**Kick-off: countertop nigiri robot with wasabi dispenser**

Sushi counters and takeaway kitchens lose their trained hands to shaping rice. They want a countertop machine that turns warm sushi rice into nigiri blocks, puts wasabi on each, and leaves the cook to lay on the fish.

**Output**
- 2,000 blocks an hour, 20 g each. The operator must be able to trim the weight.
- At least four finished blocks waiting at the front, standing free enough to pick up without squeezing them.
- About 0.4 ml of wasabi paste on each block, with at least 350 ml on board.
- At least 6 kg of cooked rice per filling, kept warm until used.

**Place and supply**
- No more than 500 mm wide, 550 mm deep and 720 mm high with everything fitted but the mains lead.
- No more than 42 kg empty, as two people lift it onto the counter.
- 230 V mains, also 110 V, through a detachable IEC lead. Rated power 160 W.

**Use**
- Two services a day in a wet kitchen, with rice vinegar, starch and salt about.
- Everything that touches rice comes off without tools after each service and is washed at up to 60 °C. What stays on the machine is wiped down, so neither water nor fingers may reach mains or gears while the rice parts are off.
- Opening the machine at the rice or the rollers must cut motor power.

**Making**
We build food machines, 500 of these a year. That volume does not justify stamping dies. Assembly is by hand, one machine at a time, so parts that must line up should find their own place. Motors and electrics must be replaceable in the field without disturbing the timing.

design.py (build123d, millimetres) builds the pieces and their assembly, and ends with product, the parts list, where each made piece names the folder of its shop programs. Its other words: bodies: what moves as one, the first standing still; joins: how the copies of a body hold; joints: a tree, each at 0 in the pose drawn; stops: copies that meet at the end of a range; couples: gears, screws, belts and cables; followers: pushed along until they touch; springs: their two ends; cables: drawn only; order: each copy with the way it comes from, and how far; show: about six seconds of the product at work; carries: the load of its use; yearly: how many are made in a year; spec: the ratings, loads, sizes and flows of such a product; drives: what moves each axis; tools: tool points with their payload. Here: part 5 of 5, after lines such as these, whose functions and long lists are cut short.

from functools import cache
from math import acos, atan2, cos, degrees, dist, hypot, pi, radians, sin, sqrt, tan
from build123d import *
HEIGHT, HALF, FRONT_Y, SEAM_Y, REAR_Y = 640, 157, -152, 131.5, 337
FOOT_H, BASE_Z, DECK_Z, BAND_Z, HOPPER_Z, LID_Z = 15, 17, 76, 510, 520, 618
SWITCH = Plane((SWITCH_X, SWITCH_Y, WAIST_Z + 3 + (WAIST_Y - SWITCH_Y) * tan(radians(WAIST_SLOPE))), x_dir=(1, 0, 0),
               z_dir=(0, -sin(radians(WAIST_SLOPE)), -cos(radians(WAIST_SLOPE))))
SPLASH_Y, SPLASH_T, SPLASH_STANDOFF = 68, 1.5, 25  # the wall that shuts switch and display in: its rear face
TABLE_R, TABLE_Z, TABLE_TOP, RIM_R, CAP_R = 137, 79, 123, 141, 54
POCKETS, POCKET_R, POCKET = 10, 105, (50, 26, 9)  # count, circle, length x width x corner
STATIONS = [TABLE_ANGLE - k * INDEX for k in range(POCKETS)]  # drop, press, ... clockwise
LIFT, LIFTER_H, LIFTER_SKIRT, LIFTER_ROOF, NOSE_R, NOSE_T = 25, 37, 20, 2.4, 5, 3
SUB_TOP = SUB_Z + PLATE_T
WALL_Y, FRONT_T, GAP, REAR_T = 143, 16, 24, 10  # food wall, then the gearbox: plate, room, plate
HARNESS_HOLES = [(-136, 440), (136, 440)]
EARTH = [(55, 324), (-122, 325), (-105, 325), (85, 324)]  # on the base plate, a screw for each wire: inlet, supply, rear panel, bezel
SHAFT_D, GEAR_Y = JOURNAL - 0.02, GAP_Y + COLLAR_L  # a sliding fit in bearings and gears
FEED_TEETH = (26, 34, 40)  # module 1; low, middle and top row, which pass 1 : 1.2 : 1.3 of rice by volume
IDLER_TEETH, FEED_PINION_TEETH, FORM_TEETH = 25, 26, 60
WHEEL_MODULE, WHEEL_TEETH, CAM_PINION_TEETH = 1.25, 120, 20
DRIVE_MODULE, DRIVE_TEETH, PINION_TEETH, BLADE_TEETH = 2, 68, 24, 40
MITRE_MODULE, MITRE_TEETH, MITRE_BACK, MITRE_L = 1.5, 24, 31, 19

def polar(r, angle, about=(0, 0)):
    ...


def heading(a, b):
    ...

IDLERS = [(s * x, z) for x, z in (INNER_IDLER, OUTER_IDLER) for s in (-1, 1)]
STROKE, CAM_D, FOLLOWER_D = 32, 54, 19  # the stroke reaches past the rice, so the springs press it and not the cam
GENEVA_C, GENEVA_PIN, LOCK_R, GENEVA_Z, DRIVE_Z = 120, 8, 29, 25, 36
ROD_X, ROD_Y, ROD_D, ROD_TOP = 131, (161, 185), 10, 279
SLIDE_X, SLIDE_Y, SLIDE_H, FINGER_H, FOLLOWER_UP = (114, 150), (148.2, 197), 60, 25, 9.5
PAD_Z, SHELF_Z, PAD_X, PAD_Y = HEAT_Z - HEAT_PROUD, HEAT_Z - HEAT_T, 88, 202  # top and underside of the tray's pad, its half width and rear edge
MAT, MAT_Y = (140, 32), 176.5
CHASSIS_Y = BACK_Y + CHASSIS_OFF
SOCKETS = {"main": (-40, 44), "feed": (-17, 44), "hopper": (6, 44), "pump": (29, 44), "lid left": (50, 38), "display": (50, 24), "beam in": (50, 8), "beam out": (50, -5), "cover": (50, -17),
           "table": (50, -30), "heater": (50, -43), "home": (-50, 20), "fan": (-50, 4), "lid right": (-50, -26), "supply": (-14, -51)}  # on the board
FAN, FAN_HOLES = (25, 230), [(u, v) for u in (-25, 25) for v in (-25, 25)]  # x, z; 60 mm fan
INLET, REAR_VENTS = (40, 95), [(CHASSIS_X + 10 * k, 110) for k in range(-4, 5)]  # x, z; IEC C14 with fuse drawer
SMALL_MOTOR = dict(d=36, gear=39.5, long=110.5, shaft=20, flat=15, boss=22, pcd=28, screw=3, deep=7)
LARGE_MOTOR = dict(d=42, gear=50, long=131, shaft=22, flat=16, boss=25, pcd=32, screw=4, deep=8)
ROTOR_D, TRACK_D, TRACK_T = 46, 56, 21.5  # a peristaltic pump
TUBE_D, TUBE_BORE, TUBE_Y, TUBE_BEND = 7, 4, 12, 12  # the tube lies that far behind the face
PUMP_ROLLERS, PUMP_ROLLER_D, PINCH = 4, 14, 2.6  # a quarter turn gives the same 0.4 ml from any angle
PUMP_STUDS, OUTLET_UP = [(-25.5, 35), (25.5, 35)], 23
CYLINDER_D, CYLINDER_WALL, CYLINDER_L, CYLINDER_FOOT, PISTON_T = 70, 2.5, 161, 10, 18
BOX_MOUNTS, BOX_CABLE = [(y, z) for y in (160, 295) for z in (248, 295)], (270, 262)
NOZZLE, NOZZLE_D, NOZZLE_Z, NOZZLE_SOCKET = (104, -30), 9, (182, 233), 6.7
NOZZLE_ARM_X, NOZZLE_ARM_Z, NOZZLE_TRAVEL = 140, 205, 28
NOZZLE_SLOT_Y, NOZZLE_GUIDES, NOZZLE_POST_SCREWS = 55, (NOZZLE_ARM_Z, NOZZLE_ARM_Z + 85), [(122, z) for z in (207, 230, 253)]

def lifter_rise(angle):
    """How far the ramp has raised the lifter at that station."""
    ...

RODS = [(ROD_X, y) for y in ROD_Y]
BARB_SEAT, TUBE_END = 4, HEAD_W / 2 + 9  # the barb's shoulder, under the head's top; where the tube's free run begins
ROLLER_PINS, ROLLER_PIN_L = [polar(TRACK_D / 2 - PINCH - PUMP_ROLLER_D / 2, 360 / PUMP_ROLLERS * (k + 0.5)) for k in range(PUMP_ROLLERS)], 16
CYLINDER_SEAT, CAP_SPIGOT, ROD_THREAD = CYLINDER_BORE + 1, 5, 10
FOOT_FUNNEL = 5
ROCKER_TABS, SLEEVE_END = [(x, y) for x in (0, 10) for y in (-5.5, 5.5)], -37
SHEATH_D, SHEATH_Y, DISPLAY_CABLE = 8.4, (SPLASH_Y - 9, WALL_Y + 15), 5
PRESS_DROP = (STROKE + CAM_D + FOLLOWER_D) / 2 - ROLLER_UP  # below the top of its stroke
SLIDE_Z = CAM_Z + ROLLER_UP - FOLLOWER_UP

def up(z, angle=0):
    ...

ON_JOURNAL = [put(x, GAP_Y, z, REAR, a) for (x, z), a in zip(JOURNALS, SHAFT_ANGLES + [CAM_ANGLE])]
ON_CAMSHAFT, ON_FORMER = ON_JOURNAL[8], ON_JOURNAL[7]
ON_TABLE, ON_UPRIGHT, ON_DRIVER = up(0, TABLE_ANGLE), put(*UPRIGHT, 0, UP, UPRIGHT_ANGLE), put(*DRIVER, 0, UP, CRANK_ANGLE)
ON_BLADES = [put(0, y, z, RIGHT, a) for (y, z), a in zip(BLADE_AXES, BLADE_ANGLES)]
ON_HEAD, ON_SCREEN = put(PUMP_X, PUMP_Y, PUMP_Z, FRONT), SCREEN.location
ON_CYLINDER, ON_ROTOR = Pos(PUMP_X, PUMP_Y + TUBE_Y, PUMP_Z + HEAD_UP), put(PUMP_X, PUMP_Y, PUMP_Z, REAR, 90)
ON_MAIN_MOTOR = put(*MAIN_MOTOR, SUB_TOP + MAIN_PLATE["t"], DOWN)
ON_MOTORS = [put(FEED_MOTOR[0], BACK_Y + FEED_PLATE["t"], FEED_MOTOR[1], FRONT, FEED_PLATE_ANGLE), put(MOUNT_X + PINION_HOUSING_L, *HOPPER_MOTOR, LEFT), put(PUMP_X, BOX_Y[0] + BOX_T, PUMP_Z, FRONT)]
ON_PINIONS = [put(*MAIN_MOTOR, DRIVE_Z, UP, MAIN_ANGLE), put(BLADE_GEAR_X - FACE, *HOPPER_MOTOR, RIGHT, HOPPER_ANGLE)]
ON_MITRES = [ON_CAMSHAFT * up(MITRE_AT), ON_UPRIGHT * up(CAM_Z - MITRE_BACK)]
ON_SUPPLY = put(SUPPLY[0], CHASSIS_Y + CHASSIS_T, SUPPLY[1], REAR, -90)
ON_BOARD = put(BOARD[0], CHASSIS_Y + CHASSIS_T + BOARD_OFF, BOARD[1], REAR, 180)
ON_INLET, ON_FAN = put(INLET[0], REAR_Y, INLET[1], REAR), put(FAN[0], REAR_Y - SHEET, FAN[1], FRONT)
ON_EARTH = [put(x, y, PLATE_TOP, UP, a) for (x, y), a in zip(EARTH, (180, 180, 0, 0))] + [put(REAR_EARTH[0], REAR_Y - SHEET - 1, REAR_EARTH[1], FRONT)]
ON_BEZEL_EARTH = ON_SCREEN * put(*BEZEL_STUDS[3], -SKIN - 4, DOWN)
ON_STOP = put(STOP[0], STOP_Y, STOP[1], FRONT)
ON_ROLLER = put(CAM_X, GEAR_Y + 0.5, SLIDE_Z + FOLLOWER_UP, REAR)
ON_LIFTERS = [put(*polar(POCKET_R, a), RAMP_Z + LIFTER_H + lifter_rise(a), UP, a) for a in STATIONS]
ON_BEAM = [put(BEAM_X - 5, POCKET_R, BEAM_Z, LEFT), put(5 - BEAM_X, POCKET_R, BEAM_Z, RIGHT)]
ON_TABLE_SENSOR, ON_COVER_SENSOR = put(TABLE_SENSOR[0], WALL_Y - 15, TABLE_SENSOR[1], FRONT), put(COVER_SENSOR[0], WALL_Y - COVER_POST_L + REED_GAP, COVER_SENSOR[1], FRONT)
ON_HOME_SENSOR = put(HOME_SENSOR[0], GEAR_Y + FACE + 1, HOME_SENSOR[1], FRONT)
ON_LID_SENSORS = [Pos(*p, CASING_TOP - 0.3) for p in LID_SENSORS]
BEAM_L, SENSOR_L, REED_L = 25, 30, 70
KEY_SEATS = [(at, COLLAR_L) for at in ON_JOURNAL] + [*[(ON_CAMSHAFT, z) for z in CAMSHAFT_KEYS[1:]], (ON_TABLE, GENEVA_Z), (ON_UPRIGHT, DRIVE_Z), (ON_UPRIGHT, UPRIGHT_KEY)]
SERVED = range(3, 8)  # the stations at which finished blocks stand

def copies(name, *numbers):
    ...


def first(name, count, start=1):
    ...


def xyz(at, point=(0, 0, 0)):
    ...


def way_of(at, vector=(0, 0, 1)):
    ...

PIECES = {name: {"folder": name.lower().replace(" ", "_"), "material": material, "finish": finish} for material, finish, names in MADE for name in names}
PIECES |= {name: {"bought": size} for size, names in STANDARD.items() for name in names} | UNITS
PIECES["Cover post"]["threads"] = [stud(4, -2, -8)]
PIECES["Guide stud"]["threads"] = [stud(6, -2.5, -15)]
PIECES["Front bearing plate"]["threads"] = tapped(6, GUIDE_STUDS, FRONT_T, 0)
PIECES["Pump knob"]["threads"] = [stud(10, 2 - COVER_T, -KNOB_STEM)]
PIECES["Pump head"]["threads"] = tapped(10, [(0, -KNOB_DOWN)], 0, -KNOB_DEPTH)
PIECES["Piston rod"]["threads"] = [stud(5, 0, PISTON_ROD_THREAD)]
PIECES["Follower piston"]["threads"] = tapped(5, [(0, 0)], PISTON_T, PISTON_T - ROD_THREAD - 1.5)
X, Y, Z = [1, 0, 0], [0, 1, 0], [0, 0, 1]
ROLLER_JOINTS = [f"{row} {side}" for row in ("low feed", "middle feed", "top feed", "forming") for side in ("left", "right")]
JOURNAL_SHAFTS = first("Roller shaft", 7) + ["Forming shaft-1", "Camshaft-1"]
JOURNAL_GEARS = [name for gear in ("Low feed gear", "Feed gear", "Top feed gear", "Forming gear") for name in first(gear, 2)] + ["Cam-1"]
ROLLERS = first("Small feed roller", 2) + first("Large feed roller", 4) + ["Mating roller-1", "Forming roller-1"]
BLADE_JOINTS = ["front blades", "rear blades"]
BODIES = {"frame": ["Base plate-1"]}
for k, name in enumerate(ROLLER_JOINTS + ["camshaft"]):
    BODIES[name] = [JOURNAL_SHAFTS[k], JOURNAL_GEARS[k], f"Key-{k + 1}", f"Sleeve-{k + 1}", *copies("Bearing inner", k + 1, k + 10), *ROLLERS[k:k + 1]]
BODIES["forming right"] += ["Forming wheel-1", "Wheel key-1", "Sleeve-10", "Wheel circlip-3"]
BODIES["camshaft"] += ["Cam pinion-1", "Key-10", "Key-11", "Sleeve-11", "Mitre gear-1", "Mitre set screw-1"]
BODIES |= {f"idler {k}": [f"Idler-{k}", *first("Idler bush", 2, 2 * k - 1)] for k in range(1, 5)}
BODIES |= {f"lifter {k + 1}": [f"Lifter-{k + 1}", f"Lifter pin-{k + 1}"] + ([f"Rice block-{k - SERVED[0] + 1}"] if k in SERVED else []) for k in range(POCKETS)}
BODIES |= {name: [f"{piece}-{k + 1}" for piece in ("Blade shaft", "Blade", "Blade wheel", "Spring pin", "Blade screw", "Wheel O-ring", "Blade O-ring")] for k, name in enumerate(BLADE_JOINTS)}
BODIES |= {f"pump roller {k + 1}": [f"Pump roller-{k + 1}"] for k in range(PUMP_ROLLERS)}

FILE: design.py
BODIES |= {
    "table": ["Table shaft-1", "Geneva wheel-1", "Key-12", "Wheel circlip-1", "Spindle circlip-1", *first("Spindle bearing inner", 2), "Table hub-1", "Turntable-1", "Table cap-1", "Thumb screw-5"],
    "upright": ["Upright shaft-1", "Upright wheel-1", "Key-13", "Key-14", "Wheel circlip-2", "Spindle circlip-2", *first("Spindle bearing inner", 2, 3), "Mitre gear-2", "Mitre set screw-2"],
    "geneva driver": ["Geneva driver-1", "Driver shaft-1", "Crank pin-1"],
    "main motor": ["Main motor shaft-1", "Drive pinion-1", "Pinion set screw-1"],
    "feed motor": ["Feed pinion-1", *first("Pinion bearing inner", 2), "Gear motor shaft-1"],
    "hopper motor": ["Gear motor shaft-2", "Pinion shaft-1", *first("Pinion bearing inner", 2, 3), "Hopper pinion-1", "Pinion set screw-2"],
    "pump": ["Gear motor shaft-3", "Pump rotor-1", *first("Roller pin", PUMP_ROLLERS)],
    "press": ["Press slide-1", *first("Ball bush", 4), "Roller shim-1", "Cam roller inner-1", "Roller screw-1", "Arm carrier-1", *first("Arm screw", 2), *first("Carrier pin", 2), "Shutter-1",
              "Press arm-1", "Thumb screw-6", "Mould pin-1", "Press mould-1", "Mould insert-1", "Small thumb screw-3"],
    "cam roller": ["Cam roller outer-1"],
    "piston": ["Follower piston-1", "Piston O-ring-1", "Piston rod-1", "Bleed nut-1", "Bleed O-ring-1"],
    "nozzle": ["Nozzle arm-1", *[name for piece in ("Slide screw", "Slide spring", "Slide washer", "Slide nut", "Small thumb screw") for name in first(piece, 2)], "Nozzle bracket-1", "Nozzle clamp-1", "Nozzle-1"],
    "lid": ["Lid-1", *first("Lid magnet", 2)],
    "rocker": ["Rocker-1"],
}


def hinge(name, at, axis, on="frame", **more):
    return {"name": name, "type": "hinge", "on": on, "moves": name, "at": xyz(at), "axis": axis, **more}


def slide(name, at, ends, on="frame", **more):
    return {"name": name, "type": "slide", "on": on, "moves": name, "at": xyz(at), "axis": Z, "range": [round(e, 2) for e in ends], **more}


PISTON_TRAVEL = CYLINDER_L - CYLINDER_FOOT - PISTON_T - CAP_SPIGOT
JOINTS = [
    *[hinge(name, at, Y) for name, at in zip(ROLLER_JOINTS + ["camshaft"], ON_JOURNAL)],
    *[hinge(f"idler {k + 1}", Pos(x, GEAR_Y, z), Y) for k, (x, z) in enumerate(IDLERS)],
    *[hinge(name, at, X) for name, at in zip(BLADE_JOINTS, ON_BLADES)],
    hinge("table", ON_TABLE * up(SUB_TOP), Z), hinge("upright", ON_UPRIGHT * up(SUB_TOP), Z), hinge("geneva driver", ON_DRIVER * up(DRIVE_Z), Z),
    hinge("main motor", ON_MAIN_MOTOR, Z), hinge("feed motor", ON_MOTORS[0], Y), hinge("hopper motor", ON_MOTORS[1], X), hinge("pump", ON_HEAD, [0, -1, 0]),
    slide("press", Pos(*RODS[0], SLIDE_Z), (PRESS_DROP - STROKE, PRESS_DROP)),
    hinge("cam roller", ON_ROLLER, Y, "press"),
    *[slide(f"lifter {k + 1}", ON_LIFTERS[k], (-lifter_rise(a), LIFT - lifter_rise(a)), "table", lifts_off=True) for k, a in enumerate(STATIONS)],
    *[hinge(f"pump roller {k + 1}", ON_ROTOR * Pos(u, v, TUBE_Y), Y, "pump") for k, (u, v) in enumerate(ROLLER_PINS)],
    slide("piston", ON_CYLINDER, (0, PISTON_TRAVEL), holds_by=["Piston O-ring-1", "Paste cylinder-1"]),
    slide("nozzle", Pos(NOZZLE_ARM_X, NOZZLE_SLOT_Y, NOZZLE_ARM_Z), (-NOZZLE_TRAVEL, NOZZLE_TRAVEL), holds_by=["Slide washer-1", "Nozzle post-1"]),
    slide("lid", up(LID_Z), (0, 60), loose=True),
    hinge("rocker", SWITCH.location, way_of(SWITCH.location, (0, 1, 0)), range=[-16, 0], holds_by=["Rocker-1", "Mains switch-1"]),
]


def mesh(follows, drive, teeth, driver_teeth, wheel, driver):
    return {"follows": follows, "drive": drive, "ratio": -driver_teeth / teeth, "between": [wheel, driver]}


COUPLES = [
    mesh("upright", "camshaft", MITRE_TEETH, MITRE_TEETH, "Mitre gear-2", "Mitre gear-1"),
    mesh("main motor", "upright", PINION_TEETH, DRIVE_TEETH, "Drive pinion-1", "Upright wheel-1"),
    mesh("geneva driver", "upright", DRIVE_TEETH, DRIVE_TEETH, "Geneva driver-1", "Upright wheel-1"),
    mesh("forming right", "camshaft", WHEEL_TEETH, CAM_PINION_TEETH, "Forming wheel-1", "Cam pinion-1"),
    mesh("forming left", "forming right", FORM_TEETH, FORM_TEETH, "Forming gear-1", "Forming gear-2"),
    mesh("idler 4", "top feed right", IDLER_TEETH, FEED_TEETH[2], "Idler-4", "Top feed gear-2"),
    mesh("feed motor", "idler 4", FEED_PINION_TEETH, IDLER_TEETH, "Feed pinion-1", "Idler-4"),
    mesh("middle feed right", "idler 4", FEED_TEETH[1], IDLER_TEETH, "Feed gear-2", "Idler-4"),
    mesh("idler 2", "middle feed right", IDLER_TEETH, FEED_TEETH[1], "Idler-2", "Feed gear-2"),
    mesh("low feed right", "idler 2", FEED_TEETH[0], IDLER_TEETH, "Low feed gear-2", "Idler-2"),
    mesh("idler 1", "idler 2", IDLER_TEETH, IDLER_TEETH, "Idler-1", "Idler-2"),
    mesh("low feed left", "idler 1", FEED_TEETH[0], IDLER_TEETH, "Low feed gear-1", "Idler-1"),
    mesh("middle feed left", "idler 1", FEED_TEETH[1], IDLER_TEETH, "Feed gear-1", "Idler-1"),
    mesh("idler 3", "middle feed left", IDLER_TEETH, FEED_TEETH[1], "Idler-3", "Feed gear-1"),
    mesh("top feed left", "idler 3", FEED_TEETH[2], IDLER_TEETH, "Top feed gear-1", "Idler-3"),
    mesh("hopper motor", "rear blades", PINION_TEETH, BLADE_TEETH, "Hopper pinion-1", "Blade wheel-2"),
    mesh("front blades", "rear blades", BLADE_TEETH, BLADE_TEETH, "Blade wheel-1", "Blade wheel-2"),
]
FOLLOWERS = [
    {"joint": "table", "between": ["Geneva wheel-1", "Crank pin-1"], "pushed": True},
    {"joint": "press", "between": ["Cam roller outer-1", "Cam-1"], "toward": -1},
    *[{"joint": f"lifter {k}", "between": [f"Lifter-{k}", "Ramp-1"], "toward": -1} for k in range(1, POCKETS + 1)],
]


def joined(how, pieces, others):
    return [[a, b, how] for a, b in zip(pieces, others if isinstance(others, list) else [others] * len(pieces))]


JOINS = [
    *joined("press", first("Bearing outer", 9) + first("Lip seal", 8) + first("Idler dowel", 4) + ["Pinion bearing outer-1"], "Front bearing plate-1"),
    *joined("press", first("Bearing outer", 9, 10) + ["Pinion bearing outer-2"] + first("Feed plate dowel", 2), "Rear bearing plate-1"),
    *joined("glue", first("Spindle bearing outer", 4), copies("Bearing housing", 1, 1, 2, 2)),  # retaining compound
    *joined("press", first("Spindle bearing inner", 4), ["Table shaft-1"] * 2 + ["Upright shaft-1"] * 2),
    *joined("glue", first("Pinion bearing outer", 2, 3), "Pinion housing-1"),  # retaining compound
    *joined("press", first("Pinion bearing inner", 2, 3), "Pinion shaft-1"),
    *joined("press", ["Driver shaft-1", "Crank pin-1"], "Geneva driver-1"),
    *joined("press", first("Deck dowel", 2) + first("Locating dowel", 8), ["Base plate-1"] * 2 + ["Gear deck-1"] * 4 + ["Front bearing plate-1"] * 2 + ["Main motor plate-1"] * 2),
    *joined("press", first("Driver bush", 2), ["Base plate-1", "Gear deck-1"]),
    *joined("press", first("Idler bush", 8), copies("Idler", 1, 1, 2, 2, 3, 3, 4, 4)),
    *joined("press", first("Ball bush", 4), "Press slide-1"),
    *joined("press", ["Mould pin-1", "Table seal-1"] + first("Carrier pin", 2), ["Press arm-1", "Base-1"] + ["Arm carrier-1"] * 2),
    *joined("press", first("Lifter pin", POCKETS), first("Lifter", POCKETS)),
    *joined("press", first("Head dowel", 2) + first("Roller pin", PUMP_ROLLERS), ["Pump head-1"] * 2 + ["Pump rotor-1"] * PUMP_ROLLERS),
    *joined("press", first("Panel insert", 4) + ["Mould insert-1"], ["Screen panel-1"] * 4 + ["Press mould-1"]),  # knurled, and melted in
    *joined("press", first("Tab sleeve", 4), "Mains switch-1"),
    *joined("weld", first("Bezel stud", 4) + ["Earth stud-1"], ["Bezel-1"] * 4 + ["Rear panel-1"]),
    *joined("press", first("Clinch nut", 18), ["Left panel-1"] * 3 + ["Right panel-1"] * 7 + ["Motor box-1"] * 6 + ["Hopper motor bracket-1"] * 2),  # clinched
    *joined("press", first("Wheel bush", 2) + first("Blade bush", 2), "Lower hopper-1"),
    *joined("press", first("Spring pin", 2), first("Blade shaft", 2)),
    *joined("press", first("Bracket peg", 2), "Hopper motor bracket-1"),
    ["Cylinder foot-1", "Paste cylinder-1", "press"], ["Cylinder cap-1", "Paste cylinder-1", "rests"], ["Cylinder foot-1", "Pump head-1", "rests"], ["Pump tube-1", "Hose barb-1", "press"],
    *joined("overmould", first("Lid magnet", 2) + first("Flux rod", 2) + first("Heat plate", 2), ["Lid-1"] * 2 + ["Upper hopper-1"] * 2 + ["Lower hopper-1", "Top tray-1"]),
    *joined("weld", first("Beam window", 2), "Lower hopper-1"),
    ["Pinion cap-1", "Top tray-1", "rests"], ["Pinion seal-1", "Top tray-1", "press"], ["Drain hose-1", "Top tray-1", "press"], ["Drain clip-1", "Drain hose-1", "clamp"],
    *joined("glue", first("Magnet", 3), "Front cover-1"),
    *joined("magnet", first("Magnet", 2), first("Cover post", 2)),
    *joined("rests", first("Rice block", len(SERVED)), [f"Lifter-{k + 1}" for k in SERVED]),
    ["Lower hopper-1", "Top tray-1", "rests"], ["Upper hopper-1", "Lower hopper-1", "rests"], ["Heater mat-1", "Heat plate-2", "glue"],
    ["Mains switch-1", "Screen panel-1", "snap"], ["Hole plug-1", "Motor box cover-1", "snap"], ["Nozzle-1", "Nozzle clamp-1", "clamp"], ["Mains sheath-1", "Mains gland-1", "clamp"],
]

# ---------------------------------------------------------------- order of assembly
ABOVE, BELOW, BEFORE, BEHIND, FROM_RIGHT, FROM_LEFT = Z, [0, 0, -1], [0, -1, 0], Y, X, [-1, 0, 0]


def start(*names):
    return {"put": list(names)}


def step(names, way, travel):
    return {"put": [names] if isinstance(names, str) else names, "from": way, "travel": travel}


def by_path(names, *path):
    return {"put": [names] if isinstance(names, str) else names, "path": [list(move) for move in path]}


def group(name, steps, *path):
    """Built aside, then brought in along the path."""
    return [{"group": name, "steps": steps}, by_path("@" + name, *path)]


def moulded_round(name):
    """Not put on its inserts but moulded over them."""
    return step(name, ABOVE, 130)


def key_step(number):
    return step(f"Key-{number}", way_of(KEY_SEATS[number - 1][0], X), 12)


def bearings(name, *numbers):
    return copies(name + " inner", *numbers) + copies(name + " outer", *numbers)


def preset(sensor, number, way):
    """A sensor that comes in with one nut already set to the gauge."""
    return group(f"{sensor} with nut", [start(sensor), step(f"Sensor nut-{number}", way, 30)], [30 * c for c in way])


GEARBOX = [
    start("Front bearing plate-1"), step(copies("Locating dowel", 5, 6), BELOW, 12), step(bearings("Bearing", *range(1, 10)) + bearings("Pinion bearing", 1), BEHIND, 15), step(first("Idler dowel", 4), BEHIND, 15),
    *[s for k in range(9) for s in group(f"shaft {k + 1}", [start(JOURNAL_SHAFTS[k]), key_step(k + 1), step(JOURNAL_GEARS[k], BEHIND, 70), step(f"Sleeve-{k + 1}", BEHIND, 70)], (0, 130, 0))],
    step("Feed pinion-1", BEHIND, 50),
    *[s for k in range(1, 5) for s in group(f"idler {k}", [start(f"Idler-{k}"), step(f"Idler bush-{2 * k - 1}", BEFORE, 10), step(f"Idler bush-{2 * k}", BEHIND, 10)], (0, 50, 0))],
    step(first("Plate spacer", 5), BEHIND, 50),
    *group("rear plate", [
        start("Rear bearing plate-1"), step(bearings("Bearing", *range(10, 19)) + bearings("Pinion bearing", 2), BEFORE, 15), step(first("Feed plate dowel", 2), BEHIND, 15),
        *preset("Home sensor-1", 10, BEHIND), step("Sensor nut-9", BEFORE, 15)], (0, 70, 0)),
    step(first("Plate screw", 5), BEHIND, 55), step(copies("Sleeve", 10, 11), BEHIND, 45), key_step(10), step("Cam pinion-1", BEHIND, 40), step("Wheel key-1", way_of(ON_FORMER, X), 12),
    step("Forming wheel-1", BEHIND, 40), step("Wheel circlip-3", BEHIND, 15), key_step(11), step("Mitre gear-1", BEHIND, 25), step("Mitre set screw-1", way_of(ON_MITRES[0], (0, -1, 0)), 12),
]
DECK = [start("Gear deck-1"), step("Driver bush-2", BELOW, 12), step(first("Locating dowel", 4), ABOVE, 12)]
for k, shaft in enumerate(["Table shaft-1", "Upright shaft-1"], 1):  # each bearing is pressed on by its inner ring
    DECK += group(f"spindle {k}", [start(shaft), step(bearings("Spindle bearing", 2 * k), BELOW, 55), step(f"Bearing housing-{k}", BELOW, 65), step(bearings("Spindle bearing", 2 * k - 1), BELOW, 35),
                                   step(f"Spindle circlip-{k}", BELOW, 40)], (0, 0, 40))
DECK += [
    step(first("Housing screw", 6), BELOW, 20), key_step(14), step("Mitre gear-2", ABOVE, 25), step("Mitre set screw-2", way_of(ON_MITRES[1], (0, -1, 0)), 12),
    *group("gearbox", GEARBOX, (0, 0, 160)), step(first("Plate foot screw", 5), BELOW, 20),
    *group("slide", [start("Press slide-1"), step(first("Ball bush", 2), BELOW, 65), step(first("Ball bush", 2, 3), BELOW, 35), step("Roller shim-1", BEHIND, 30), step(bearings("Cam roller", 1), BEHIND, 30), step("Roller screw-1", BEHIND, 30),
                     step("Arm carrier-1", BELOW, 15), step(first("Arm screw", 2), BELOW, 20), step("Shutter-1", BEFORE, 50), step(first("Carrier pin", 2), ABOVE, 12)], (0, 0, 4), (80, 0, 0)),
    step(first("Guide rod", 2), ABOVE, 340), step(first("Rod screw", 2), BELOW, 20),
    key_step(13), step("Upright wheel-1", BELOW, 30), step("Wheel circlip-2", BELOW, 15),
    *group("driver", [start("Geneva driver-1"), step("Driver shaft-1", ABOVE, 40), step("Crank pin-1", BELOW, 25)], (0, 0, -40)),
    key_step(12), step("Geneva wheel-1", BELOW, 30), step("Wheel circlip-1", BELOW, 15),
]
MAIN_DRIVE = [start("Main motor plate-1"), step(copies("Locating dowel", 7, 8), BELOW, 12), step(["Main motor-1", "Main motor shaft-1"], ABOVE, 30), step(first("Main motor screw", 4), BELOW, 20),
              step("Drive pinion-1", BELOW, 25), step("Pinion set screw-1", way_of(ON_PINIONS[0], X), 12)]
FEED_DRIVE = [start("Feed motor plate-1"), step(["Gear motor-1", "Gear motor shaft-1"], BEHIND, 30), step(first("Feed motor screw", 4), BEFORE, 25)]
HOPPER_DRIVE = [start("Hopper motor bracket-1"), step(first("Clinch nut", 2, 17), BEFORE, 10), step(first("Bracket peg", 2), FROM_LEFT, 12),
                *group("pinion spindle", [start("Pinion shaft-1"), step(bearings("Pinion bearing", 3), FROM_LEFT, 35), step(bearings("Pinion bearing", 4), FROM_RIGHT, 15), step("Pinion housing-1", FROM_LEFT, 60)], (30, 0, 0)),
                step(["Gear motor-2", "Gear motor shaft-2"], FROM_RIGHT, 30), step(first("Hopper motor screw", 4), FROM_LEFT, 50)]
TRAY = [start("Heat plate-2"), moulded_round("Top tray-1"), step("Heater mat-1", BELOW, 15), step("Pinion seal-1", FROM_RIGHT, 15)]
CHASSIS = [
    start("Chassis-1"), step("Power supply-1", BEHIND, 20), step(first("Supply screw", 4), BEFORE, 15),
    step(first("Board standoff", 4), BEHIND, 15), step(first("Board nut", 4), BEFORE, 10), step("Controller board-1", BEHIND, 20), step(first("Board screw", 4), BEHIND, 15),
]
SCREEN_IN = way_of(ON_SCREEN, (0, 0, -1))
PANEL = [
    start("Screen panel-1"), step(first("Panel insert", 4), BEHIND, 100), step(["Mains switch-1", "Rocker-1"], way_of(SWITCH.location), 35),
    step(first("Tab sleeve", 4), way_of(SWITCH.location, (0, 0, -1)), 12),
    step(["Stop body-1", "Stop head-1"], BEFORE, 40), step("Stop nut-1", BEHIND, 30),
    *group("bezel", [start("Bezel-1"), step(first("Bezel stud", 4), SCREEN_IN, 15)], (0, -40, 0)),
    step(["Display-1", "Display glass-1"], SCREEN_IN, 110), step(first("Display nut", 4), SCREEN_IN, 20), step("Bezel terminal-1", SCREEN_IN, 20), step("Display nut-5", SCREEN_IN, 20),
    step(first("Splash standoff", 4), BEHIND, 60),
    *group("splash wall", [start("Splash wall-1"), step(["Display gland-1", "Mains gland-1"], BEHIND, 15), step(first("Gland nut", 2), BEFORE, 15), step("Mains sheath-1", BEHIND, 40)], (0, 80, 0)),
    step(first("Panel standoff", 4), BEHIND, 60),
]
TROUGH = [start("Heat plate-1"), moulded_round("Lower hopper-1"), step("Beam window-1", FROM_RIGHT, 10), step("Beam window-2", FROM_LEFT, 10),
          step(first("Wheel bush", 2), FROM_LEFT, 20), step(first("Blade bush", 2), FROM_RIGHT, 20), step(first("Blade", 2), ABOVE, 130)]
for k in (1, 2):
    TROUGH += group(f"blade shaft {k}", [start(f"Blade shaft-{k}"), step(f"Wheel O-ring-{k}", FROM_LEFT, 35), step(f"Blade O-ring-{k}", FROM_RIGHT, 10), step(f"Blade wheel-{k}", FROM_LEFT, 40),
                                         step(f"Spring pin-{k}", way_of(ON_BLADES[k - 1], X), 30)], (-260, 0, 0))
TROUGH += [step(first("Blade screw", 2), FROM_RIGHT, 15)]
CYLINDER = [
    start("Cylinder foot-1"), step("Hose barb-1", BELOW, 15), step("Seat O-ring-1", ABOVE, 15), step("Paste cylinder-1", ABOVE, 20),
    *group("piston", [start("Follower piston-1"), step("Piston O-ring-1", ABOVE, 15), step("Bleed O-ring-1", ABOVE, 10),
                      *group("rod", [start("Piston rod-1"), step("Bleed nut-1", BELOW, 20)], (0, 0, 20))], (0, 0, 160)), step("Cylinder cap-1", ABOVE, 30),
]
ROTOR = [start("Pump rotor-1"), *[step(f"Pump roller-{k + 1}", way_of(ON_ROTOR, polar(1, heading((0, 0), p))), 20) for k, p in enumerate(ROLLER_PINS)], step(first("Roller pin", PUMP_ROLLERS), BEHIND, 20)]
UNDER_RAIL = 9  # this lifter is hooked under the return rail before the table comes down on it


def lifter(k, *path):
    return group(f"lifter {k}", [start(f"Lifter-{k}"), step(f"Lifter pin-{k}", way_of(ON_LIFTERS[k - 1], X), 20)], *path)


ORDER = [
    start("Base plate-1"), step(first("Foot", 4) + first("Foot stud", 4), BELOW, 25), step("Driver bush-1", ABOVE, 12), step(first("Deck dowel", 2) + first("Deck spacer", 6), ABOVE, 20),
    *[step(first(name, len(EARTH)), ABOVE, 15) for name in ("Earth terminal", "Toothed washer", "Earth screw")],
    *group("deck", DECK, (0, 0, 50)), step(copies("Deck washer", 1, 2, 5, 6), ABOVE, 15), step(copies("Deck screw", 1, 2, 5, 6), ABOVE, 50),
    *group("wall", [start("Food wall-1"), step(first("Wall grommet", 2), BEFORE, 15), *preset("Lid sensor-1", 11, BELOW), *preset("Lid sensor-2", 12, BELOW)], (0, -62, 0), (0, 0, 360)),
    step(first("Lip seal", 8), BEFORE, 65), step(first("Guide stud", 4), BEFORE, 30), step(copies("Deck washer", 3, 4), ABOVE, 15), step(copies("Deck screw", 3, 4), ABOVE, 50),
    *group("base", [start("Base-1"), step("Table seal-1", ABOVE, 15)], (0, 0, 58), (0, -330, 0)),
    by_path("Ramp-1", (0, 0, 50), (0, -300, 0)), step(first("Ramp screw", 4), ABOVE, 40), step("Table hub-1", ABOVE, 20),
    *lifter(UNDER_RAIL, way_of(ON_LIFTERS[UNDER_RAIL - 1], (-5, 0, 0)), (0, 0, 50)),
    by_path("Turntable-1", (0, 0, 52), (0, -320, 0)), step("Table cap-1", ABOVE, 25), step("Thumb screw-5", ABOVE, 25),
    *[s for k in range(1, POCKETS + 1) if k != UNDER_RAIL for s in lifter(k, (0, 0, 64), (0, -300, 0))],
    step(first("Press spring", 2), ABOVE, 70), step("Rod bracket-1", ABOVE, 30), step(copies("Rod screw", 3, 4), ABOVE, 20), step(first("Bracket screw", 2), BEFORE, 20),
    step(first("Sensor bracket", 2), BEFORE, 30), step(first("Sensor screw", 4), BEFORE, 50), *preset("Beam sensor-1", 2, FROM_RIGHT), *preset("Beam sensor-2", 4, FROM_LEFT),  # all but the cover's sensor come with one nut preset
    step("Sensor nut-1", FROM_LEFT, 10), step("Sensor nut-3", FROM_RIGHT, 10),
    *preset("Table sensor-1", 5, BEFORE), step("Cover sensor-1", BEFORE, 30), step("Sensor nut-7", BEFORE, 70), step(copies("Sensor nut", 6, 8), BEHIND, 25),
    step(first("Casing standoff", 6) + first("Cover post", 2), BEFORE, 20), step(first("Wall nut", 8), BEHIND, 7),
    step("Nozzle post-1", BEFORE, 30), step(first("Post screw", 3), BEFORE, 80), step("Nozzle arm-1", FROM_RIGHT, 30),
    *[step(first(name, 2), FROM_LEFT, 25) for name in ("Slide washer", "Slide spring", "Slide screw")], step(first("Slide nut", 2), FROM_RIGHT, 10),
    *group("right side", [start("Right panel-1"), step(copies("Clinch nut", 4, 5, 6), BEFORE, 12), step(first("Clinch nut", 4, 7), FROM_LEFT, 25)], (40, 0, 0)),
    *group("left side", [start("Left panel-1"), step(first("Clinch nut", 3), BEFORE, 12)], (-40, 0, 0)),
    step(first("Casing screw", 6), BEFORE, 25), step(first("Toothed washer", 4, len(ON_EARTH) + 1), BELOW, 10), step(first("Floor screw", 4), BELOW, 15),
    *group("screen panel", PANEL, (0, -160, 0)), step(first("Panel screw", 4), BEHIND, 20), *group("tray", TRAY, (0, 0, 145)), step(first("Tray screw", 2), ABOVE, 15), step("Pinion cap-1", ABOVE, 130),
    step("Drain hose-1", BELOW, 390), step("Drain clip-1", BEHIND, 20), by_path("Hopper pinion-1", (-5.5, 0, 0), (0, 0, 110)),
    # motors and electrics go in through the open rear of the closed casing, and come out that way for service
    *group("main drive", MAIN_DRIVE, (0, 0, 100), (40, 0, 0), (0, 150, 0)), step(first("Main plate screw", 4), ABOVE, 15),
    *group("feed drive", FEED_DRIVE, (0, 170, 0)), step(first("Feed plate screw", 2), BEHIND, 20),
    *group("hopper drive", HOPPER_DRIVE, (19, 0, 0), (0, 160, 0)), step(first("Mount screw", 2), BEHIND, 20), step("Pinion set screw-2", way_of(ON_PINIONS[1], X), 12),
    step(first("Chassis standoff", 4), BEHIND, 20), *group("chassis", CHASSIS, (0, 10, 0), (10, 0, 0), (0, 80, 0)), step(first("Chassis screw", 4), BEHIND, 20),
    *group("trough", TROUGH, (0, 0, 240)),  # for washing it lifts out again: the rear blade wheel rolls off its pinion
    *group("box", [start("Motor box-1"), by_path(first("Clinch nut", 3, 11), (-10, 0, 0), (0, 0, 110)), by_path("Clinch nut-14", (-10, 0, 0), (0, -40, 0), (0, 0, 110)),
                   step(first("Clinch nut", 2, 15), BELOW, 10)], (30, 0, 0)),
    step(first("Box screw", 4), FROM_RIGHT, 20), step("Box grommet-1", FROM_RIGHT, 15),
    by_path(["Gear motor-3", "Gear motor shaft-3"], (0, 25, 0), (80, 0, 0)), step(first("Motor screw", 4), BEFORE, 25),
    *group("pump head", [start("Pump head-1"), step(first("Head dowel", 2), BEHIND, 15)], (0, -40, 0)), step(first("Head screw", 4), BEHIND, 20),
    step("Pump tube-1", BEFORE, 25), *group("rotor", ROTOR, (0, -40, 0)), *group("cylinder", CYLINDER, (0, 0, 30)),
    step("Pump cover-1", BEFORE, 15), step(first("Pump cover screw", 2), BEFORE, 20), step("Pump knob-1", BEFORE, 35),
    step("Motor box cover-1", FROM_RIGHT, 110), step(first("Box cover screw", 4), FROM_RIGHT, 15), step(copies("Box cover screw", 5, 6), ABOVE, 15), step("Hole plug-1", FROM_RIGHT, 15),
    *group("rear", [start("Rear panel-1"), *[step(name, BEFORE, 15) for name in ("Earth stud-1", "Earth terminal-5", "Toothed washer-5", "Earth nut-1")],
                    step("Fan-1", BEFORE, 20), step(first("Fan screw", 4), BEHIND, 40), step(first("Fan nut", 4), BEFORE, 15),
                    step("Mains inlet-1", BEHIND, 40), step(first("Inlet screw", 2), BEHIND, 15), step(first("Inlet nut", 2), BEFORE, 40)], (0, 0, -9), (0, 50, 0)),  # slid up under the hopper's skirt
    step(first("Rear screw", 8), BEHIND, 15),
    # what touches the rice goes into the closed machine by hand, as after each washing
    *group("arm", [start("Press arm-1"), step("Mould pin-1", BELOW, 12), *group("mould", [start("Press mould-1"), step("Mould insert-1", ABOVE, 12)], (0, 0, -10)), step("Small thumb screw-3", ABOVE, 16)],
           (0, 0, 8), (0, -220, 0)), step("Thumb screw-6", ABOVE, 16),
    step("Back roller plate-1", BEFORE, 80), step(first("Side guide", 2), BEFORE, 70), step(ROLLERS[:6], BEFORE, 70), *group("forming pair", [start(ROLLERS[6]), step(ROLLERS[7], FROM_RIGHT, 15)], (0, -70, 0)),
    step("Front roller plate-1", BEFORE, 20), step(first("Thumb screw", 4), BEFORE, 20),
    *group("cover", [start("Front cover-1"), step(first("Magnet", 3), BEHIND, 60)], (0, -300, 0)),
    step("Nozzle bracket-1", FROM_RIGHT, 60), step("Small thumb screw-1", FROM_RIGHT, 15), step("Nozzle clamp-1", BEFORE, 20), step("Small thumb screw-2", BEFORE, 15), step("Nozzle-1", ABOVE, 40),
    *group("hopper", [start(*first("Flux rod", 2)), moulded_round("Upper hopper-1")], (0, 0, 30)),
    *group("lid", [start(*first("Lid magnet", 2)), moulded_round("Lid-1")], (0, 0, 30)),
    step(first("Rice block", len(SERVED)), ABOVE, 20),
]

# ---------------------------------------------------------------- cables
# Mains, 230 V 1.2 A or 110 V 2.4 A: inlet with its T 3.15 A fuse in the live pole, both poles through the rocker, then the supply. In front of the food wall the cores lie in their sheath, or ahead of the splash wall.
# Earth: inlet, supply, rear panel and bezel have a wire, a ring terminal and a screw each on the base plate.
# 24 V, 6.5 A from the supply to the controller's socket "supply", fused there at 7 A; the most that can be drawn is 6.2 A, as the board holds the heater off while the pump runs:
#   motor rail, closed by relay K1 only while the reed sensors of cover and lid ("cover", "lid left", "lid right") and the stop button (two cores of "display"), all in series, are closed and the run key is on; opening them clears that key. The same loop charges it through 220 ohms before K1 closes,
#   and the controller reads it, so a stuck contact is found. Four DRV8871 bridges, the main motor's limited to 1.94 A and the others to 1.14 A; the hopper's is wired to run one way only;
#   sockets "main", "feed", "hopper", "pump", each with a six-core cable (two cores of 0.5 mm2 for the motor, four for its encoder);
#   heater mat 1.7 A ("heater") and fan 0.1 A ("fan") on transistors; light beam ("beam out", "beam in"), "table" and "home" sensors, 20 mA each, on divided inputs.
# 5 V, 1 A from the controller's converter: microcontroller, encoders, and the touchscreen with its run and stop keys ("display").
# All sockets and the supply's terminals face the rear panel. The leads end in keyed plugs and crimps, and are tied to the chassis and beside each grommet; plugs and ties are left out
def cable(d, finish, *points):
    """Through points on the frame; a point may be followed by the cable's direction there, and is then six numbers."""
    through = []
    for k, p in enumerate(points):
        a, b = points[max(k - 1, 0)], points[min(k + 1, len(points) - 1)]
        way = Vector(*p[3:]) if len(p) > 3 else Vector(*b[:3]) - Vector(*a[:3])
        through.append(["frame", [round(c, 2) for c in p[:3]], [round(c, 3) for c in way.normalized()]])
    return {"d": d, "finish": finish + " plastic", "through": through}


def leaving(at, point=(0, 0, 0), way=(0, 0, 1)):
    return *xyz(at, point), *way_of(at, way)


def socket(name, along=0):
    u, v = SOCKETS[name]
    return leaving(ON_BOARD, (u, v + along, 1.6) if abs(u) == 50 else (u + along, v, 1.6))


def motor_lead(name, at, motor, *route):
    """From its socket to the encoder's plug."""
    return cable(4, "black", socket(name), *route, leaving(at, (0, 0, -motor["long"] - 4.5)))


def round_chassis(name, along=0):
    """From a socket at the board's left edge, in a half circle over the chassis' lip, and forward along the left panel."""
    start, r = socket(name, along), 10.5
    x, z = start[0] - r, start[2]
    return start, *[(*polar(r, a, (x, CHASSIS_Y + 20)), z, *polar(1, a + 90), 0) for a in range(0, 181, 45)], (x - r, CHASSIS_Y - 9, z, *BEFORE)


def through_wall(side, r, angle, front=WALL_Y - 10):
    x, z = polar(r, angle, HARNESS_HOLES[side])
    return (x, WALL_Y + 17, z, *BEFORE), (x, front, z, *BEFORE)


def reverse(points):
    return [(*p[:3], *[-c for c in p[3:]]) for p in points[::-1]]


def supply_terminal(k, way=-1):
    return leaving(ON_SUPPLY, (70.5, 9.5 * k, 18), (0, 0, way))


def inlet_tab(u, v=0):
    return leaving(ON_INLET, (u, v, -32), (0, 0, -1))


def mains_run(k, *end):
    """Core k runs up the right side behind the food wall, and in the sheath through grommet and gland."""
    o = 3.2 * k
    return [(125 + o, 296, 130), (131 + o, 232, 330), (131 + o, 192, 426), *through_wall(1, 2.1, 180 + 72 * k, SHEATH_Y[0]), *end]


def to_rocker(k, tab):
    return mains_run(k, (126 + k, 48 + k, 436 - k), (*xyz(SWITCH.location, (*tab, SLEEVE_END - 16)),), leaving(SWITCH.location, (*tab, SLEEVE_END)))


EARTH_ENDS = [leaving(at, (17, 0, 2.2), FROM_LEFT) for at in ON_EARTH + [ON_BEZEL_EARTH]]
CABLES = [
    *[cable(2.4, colour, inlet_tab(7 * s), (INLET[0] + 12 + 7 * s, 290 + 2 * s, INLET[1] + 4 - 3 * k), (90, 291 + 2 * s, 108 - 3 * k), *to_rocker(k, (0, 5.5 * s))) for k, s, colour in ((0, -1, "brown"), (1, 1, "blue"))],
    *[cable(2.4, colour, supply_terminal(k, 1), (-60 + 9.5 * k - 14, 311 + 3 * (3 - k), 216), (-14, 312 + 3 * (3 - k), 176), (40, 310 + 3 * (3 - k), 138), (100, 306 + 3 * (3 - k), 120), *to_rocker(k, (10, 5.5 * s)))
      for k, s, colour in ((3, -1, "brown"), (2, 1, "blue"))],
    cable(2.8, "#9bbf2a", inlet_tab(0, 9), (33, 292, 79), (18, 297, 69), (10, 317, 59), (20, 323, 32), EARTH_ENDS[0]),
    cable(2.8, "#9bbf2a", supply_terminal(1, 1), (-78, 312, 208), (-122, 314, 130), (-146, 316, 56), (-150, 323, 33), EARTH_ENDS[1]),
    cable(2.8, "#9bbf2a", *reverse(EARTH_ENDS[4:5]), (-73, 332, 44), (-71, 326, 28), EARTH_ENDS[2]),
    cable(2.4, "#9bbf2a", *reverse(EARTH_ENDS[3:4]), (126, 323, 42), *mains_run(4, (128, 46, 452), (104, 48, 480), EARTH_ENDS[5])),
    *[cable(2.6, colour, supply_terminal(k, 1), (-72 + 4 * k, 312 + 1.5 * k, 244), *reverse([socket("supply", along)])) for k, along, colour in ((-2, 2, "red"), (0, -2, "black"))],
    motor_lead("main", ON_MAIN_MOTOR, LARGE_MOTOR, (-30, 303, 358), (-8, 308, 348), (2, 290, 320), (-3, 262, 280), (-9, 244, 225)),
    motor_lead("feed", ON_MOTORS[0], SMALL_MOTOR, (-44, 312, 358), (10, 320, 346), (46, 327, 332), (66, 331, 319)),
    motor_lead("hopper", ON_MOTORS[1], SMALL_MOTOR, (-66, 314, 368), (-10, 304, 392), (67, 282, 410), (83, 268, 428), (71, 261, 443)),
    motor_lead("pump", ON_MOTORS[2], SMALL_MOTOR, (-88, 320, 350), (-20, 318, 326), (40, 292, 284), (100, 274, 266), (HALF - 8, *BOX_CABLE, *X), (HALF + 12, *BOX_CABLE, *X), (200, 268, 261)),
    cable(3, "grey", socket("home"), (-21, 297, 331), (-6, 298, 320), (7, 286, 300), (28, 270, 240), (40, 260, 170), (46, 240, 108), leaving(ON_HOME_SENSOR, (0, 0, -SENSOR_L))),
    *[cable(1.4, colour, socket("fan", 1.25 * s), (-24, 306, 311 + s), (-22 + s, 318, 270), (FAN[0] - 30, 322, FAN[1] + 14 + s, *X)) for s, colour in ((-1, "red"), (1, "black"))],
    *[cable(1.8, "white", *round_chassis("heater", 1.25 * s), (-134, 243, 275 + 1.5 * s), (-126, 204 + 2 * s, 320), (-100, 180 + 2 * s, 372), (-62, MAT_Y + 2 * s, 385), (-50, MAT_Y + 2 * s, SHELF_Z - 1.5, *Z)) for s in (-1, 1)],
    cable(DISPLAY_CABLE, "grey", socket("display"), (-128, 304, 348), (-130, 311, 368, *Z), (-133, 300, 389), (-136, 272, 396, *BEFORE), (-138, 212, 408), (-136, 180, 434), *through_wall(0, 0, 0, SPLASH_Y - 6), (-122, 42, 444), (-84, 40, 451), leaving(ON_SCREEN, (-48, 0, -8), X)),
    cable(2, "grey", leaving(ON_SCREEN, (-48, 10, -8), FROM_LEFT), (-72, 48, 465), (-98, 57, 469, *FROM_LEFT), leaving(ON_STOP, (0, 0, -26))),  # two cores of the display's cable go on to the stop button

    cable(3, "grey", *round_chassis("beam in"), (-146, 210, 370), (-141, 180, 424), *through_wall(0, 5, 270), (-138, 112, 418), (-134, 105, 392), leaving(ON_BEAM[1], (0, 0, -BEAM_L))),
    cable(3, "grey", *round_chassis("beam out"), (-128, 200, 346), (-80, 190, 366), (80, 186, 372), (132, 184, 388), (137, 176, 424), *through_wall(1, 5.85, 270), (139, 112, 418), (134, 105, 392),
          leaving(ON_BEAM[0], (0, 0, -BEAM_L))),
    cable(3, "grey", *round_chassis("lid left"), (-148, 214, 410), (-144, 172, 458), leaving(ON_LID_SENSORS[0], (0, 0, -SENSOR_L))),
    cable(3, "grey", socket("lid right"), (-14, 301, 292), (14, 290, 318), (70, 274, 364), (128, 240, 410), (142, 180, 458), leaving(ON_LID_SENSORS[1], (0, 0, -SENSOR_L))),
    cable(3, "grey", *round_chassis("cover"), (-142, 208, 280), (-112, 185, 270), leaving(ON_COVER_SENSOR, (0, 0, -REED_L))),
    cable(3, "grey", *round_chassis("table"), (-148, 228, 262), (-140, 208, 226), (-120, 190, 170), (-104, 176, 143), leaving(ON_TABLE_SENSOR, (0, 0, -SENSOR_L))),
]
TUBE = cable(TUBE_D, "clear", leaving(ON_HEAD, (TUBE_END, OUTLET_UP, -TUBE_Y), X), (277, 99, 287), (286, 80, 293), (280, 54, 301), (250, 28, 313), (208, 10, 317), (166, -8, 310), (131, -20, 288), (110, -27, 260),
             (*NOZZLE, NOZZLE_Z[1] - 12, *BELOW))
TUBE["finish"], TUBE["through"][-1][0] = "clear", "nozzle"

# The pump displaces: one roller or two always pinch the tube shut between its suction side and its delivery side.
SUCTION, DELIVERY = (xyz(ON_HEAD, (s * (TRACK_D - TUBE_D) / 2, 2, -TUBE_Y)) for s in (-1, 1))
PASTE_WAYS = [(xyz(ON_CYLINDER, (0, 0, FOOT_FUNNEL + 1)), SUCTION), (DELIVERY, xyz(ON_HEAD, (TUBE_END - 2, OUTLET_UP, -TUBE_Y)))]

product = {
    "name": "Nigiri robot with paste dispenser",
    "yearly": 500,
    "pieces": PIECES,
    "bodies": BODIES,
    "joins": JOINS,
    "joints": JOINTS,
    "couples": COUPLES,
    "followers": FOLLOWERS,
    "stops": [{"joint": "nozzle", "at": s * NOZZLE_TRAVEL, "between": [end, "Nozzle post-1"]} for s, end in ((-1, "Slide screw-1"), (1, "Slide screw-2"))]
    + [{"joint": "piston", "at": at, "between": ["Follower piston-1", end]} for at, end in ((0, "Cylinder foot-1"), (PISTON_TRAVEL, "Cylinder cap-1"))],
    "springs": [{"copy": f"Press spring-{k + 1}", "from": ["frame", [x, y, ROD_TOP]], "to": ["press", [x, y, SLIDE_Z + SLIDE_H]]} for k, (x, y) in enumerate(RODS)],
    "drives": [  # through the gearing, less a tenth for its losses; peak is what the bridges' current limits give. Keys and shafts bear that peak; in a jam the encoder stands, and the controller stops all drives
        {"joint": "camshaft", "by": ["Main motor-1", "Main motor shaft-1"], "rated": 4, "peak": 4.4, "speed": 230},
        {"joint": "top feed right", "by": ["Gear motor-1", "Gear motor shaft-1"], "rated": 4.2, "peak": 4.6, "speed": 230},
        {"joint": "rear blades", "by": ["Gear motor-2", "Gear motor shaft-2"], "rated": 4.5, "peak": 4.9, "speed": 215},
        {"joint": "pump", "by": ["Gear motor-3", "Gear motor shaft-3"], "rated": 3, "peak": 3.3, "speed": 360},
    ],
    "tools": [{"on": "Turntable-1", "at": [0, -POCKET_R, TABLE_TOP], "payload_kg": 0.2}],
    "cables": CABLES + [TUBE],
    "order": ORDER,
    "show": [{"move": {"camshaft": 360 * k, "top feed right": -54 * k, "rear blades": -120 * k, "pump": 90 * k}, "seconds": 1.8, "steady": True} for k in (1, 2, 3)],
    "carries": [{"on": ["Lower hopper-1"], "newtons": 75}],
    "spec": {"size": [440, 490, HEIGHT], "grams": 35000, "volts": 230, "watts": 160, "hot": {"Heater mat-1": 60},
             "loads": [{"joint": "forming right", "newton_metres": 4}, {"joint": "table", "newton_metres": 3}, {"in": "Pump tube-1", "bar": 1}],
             "flows": [{"of": "wasabi paste", "bar": 1, "in": start, "out": end, "open": {"pump": 0}, "bore": 2.5} for start, end in PASTE_WAYS]},
}
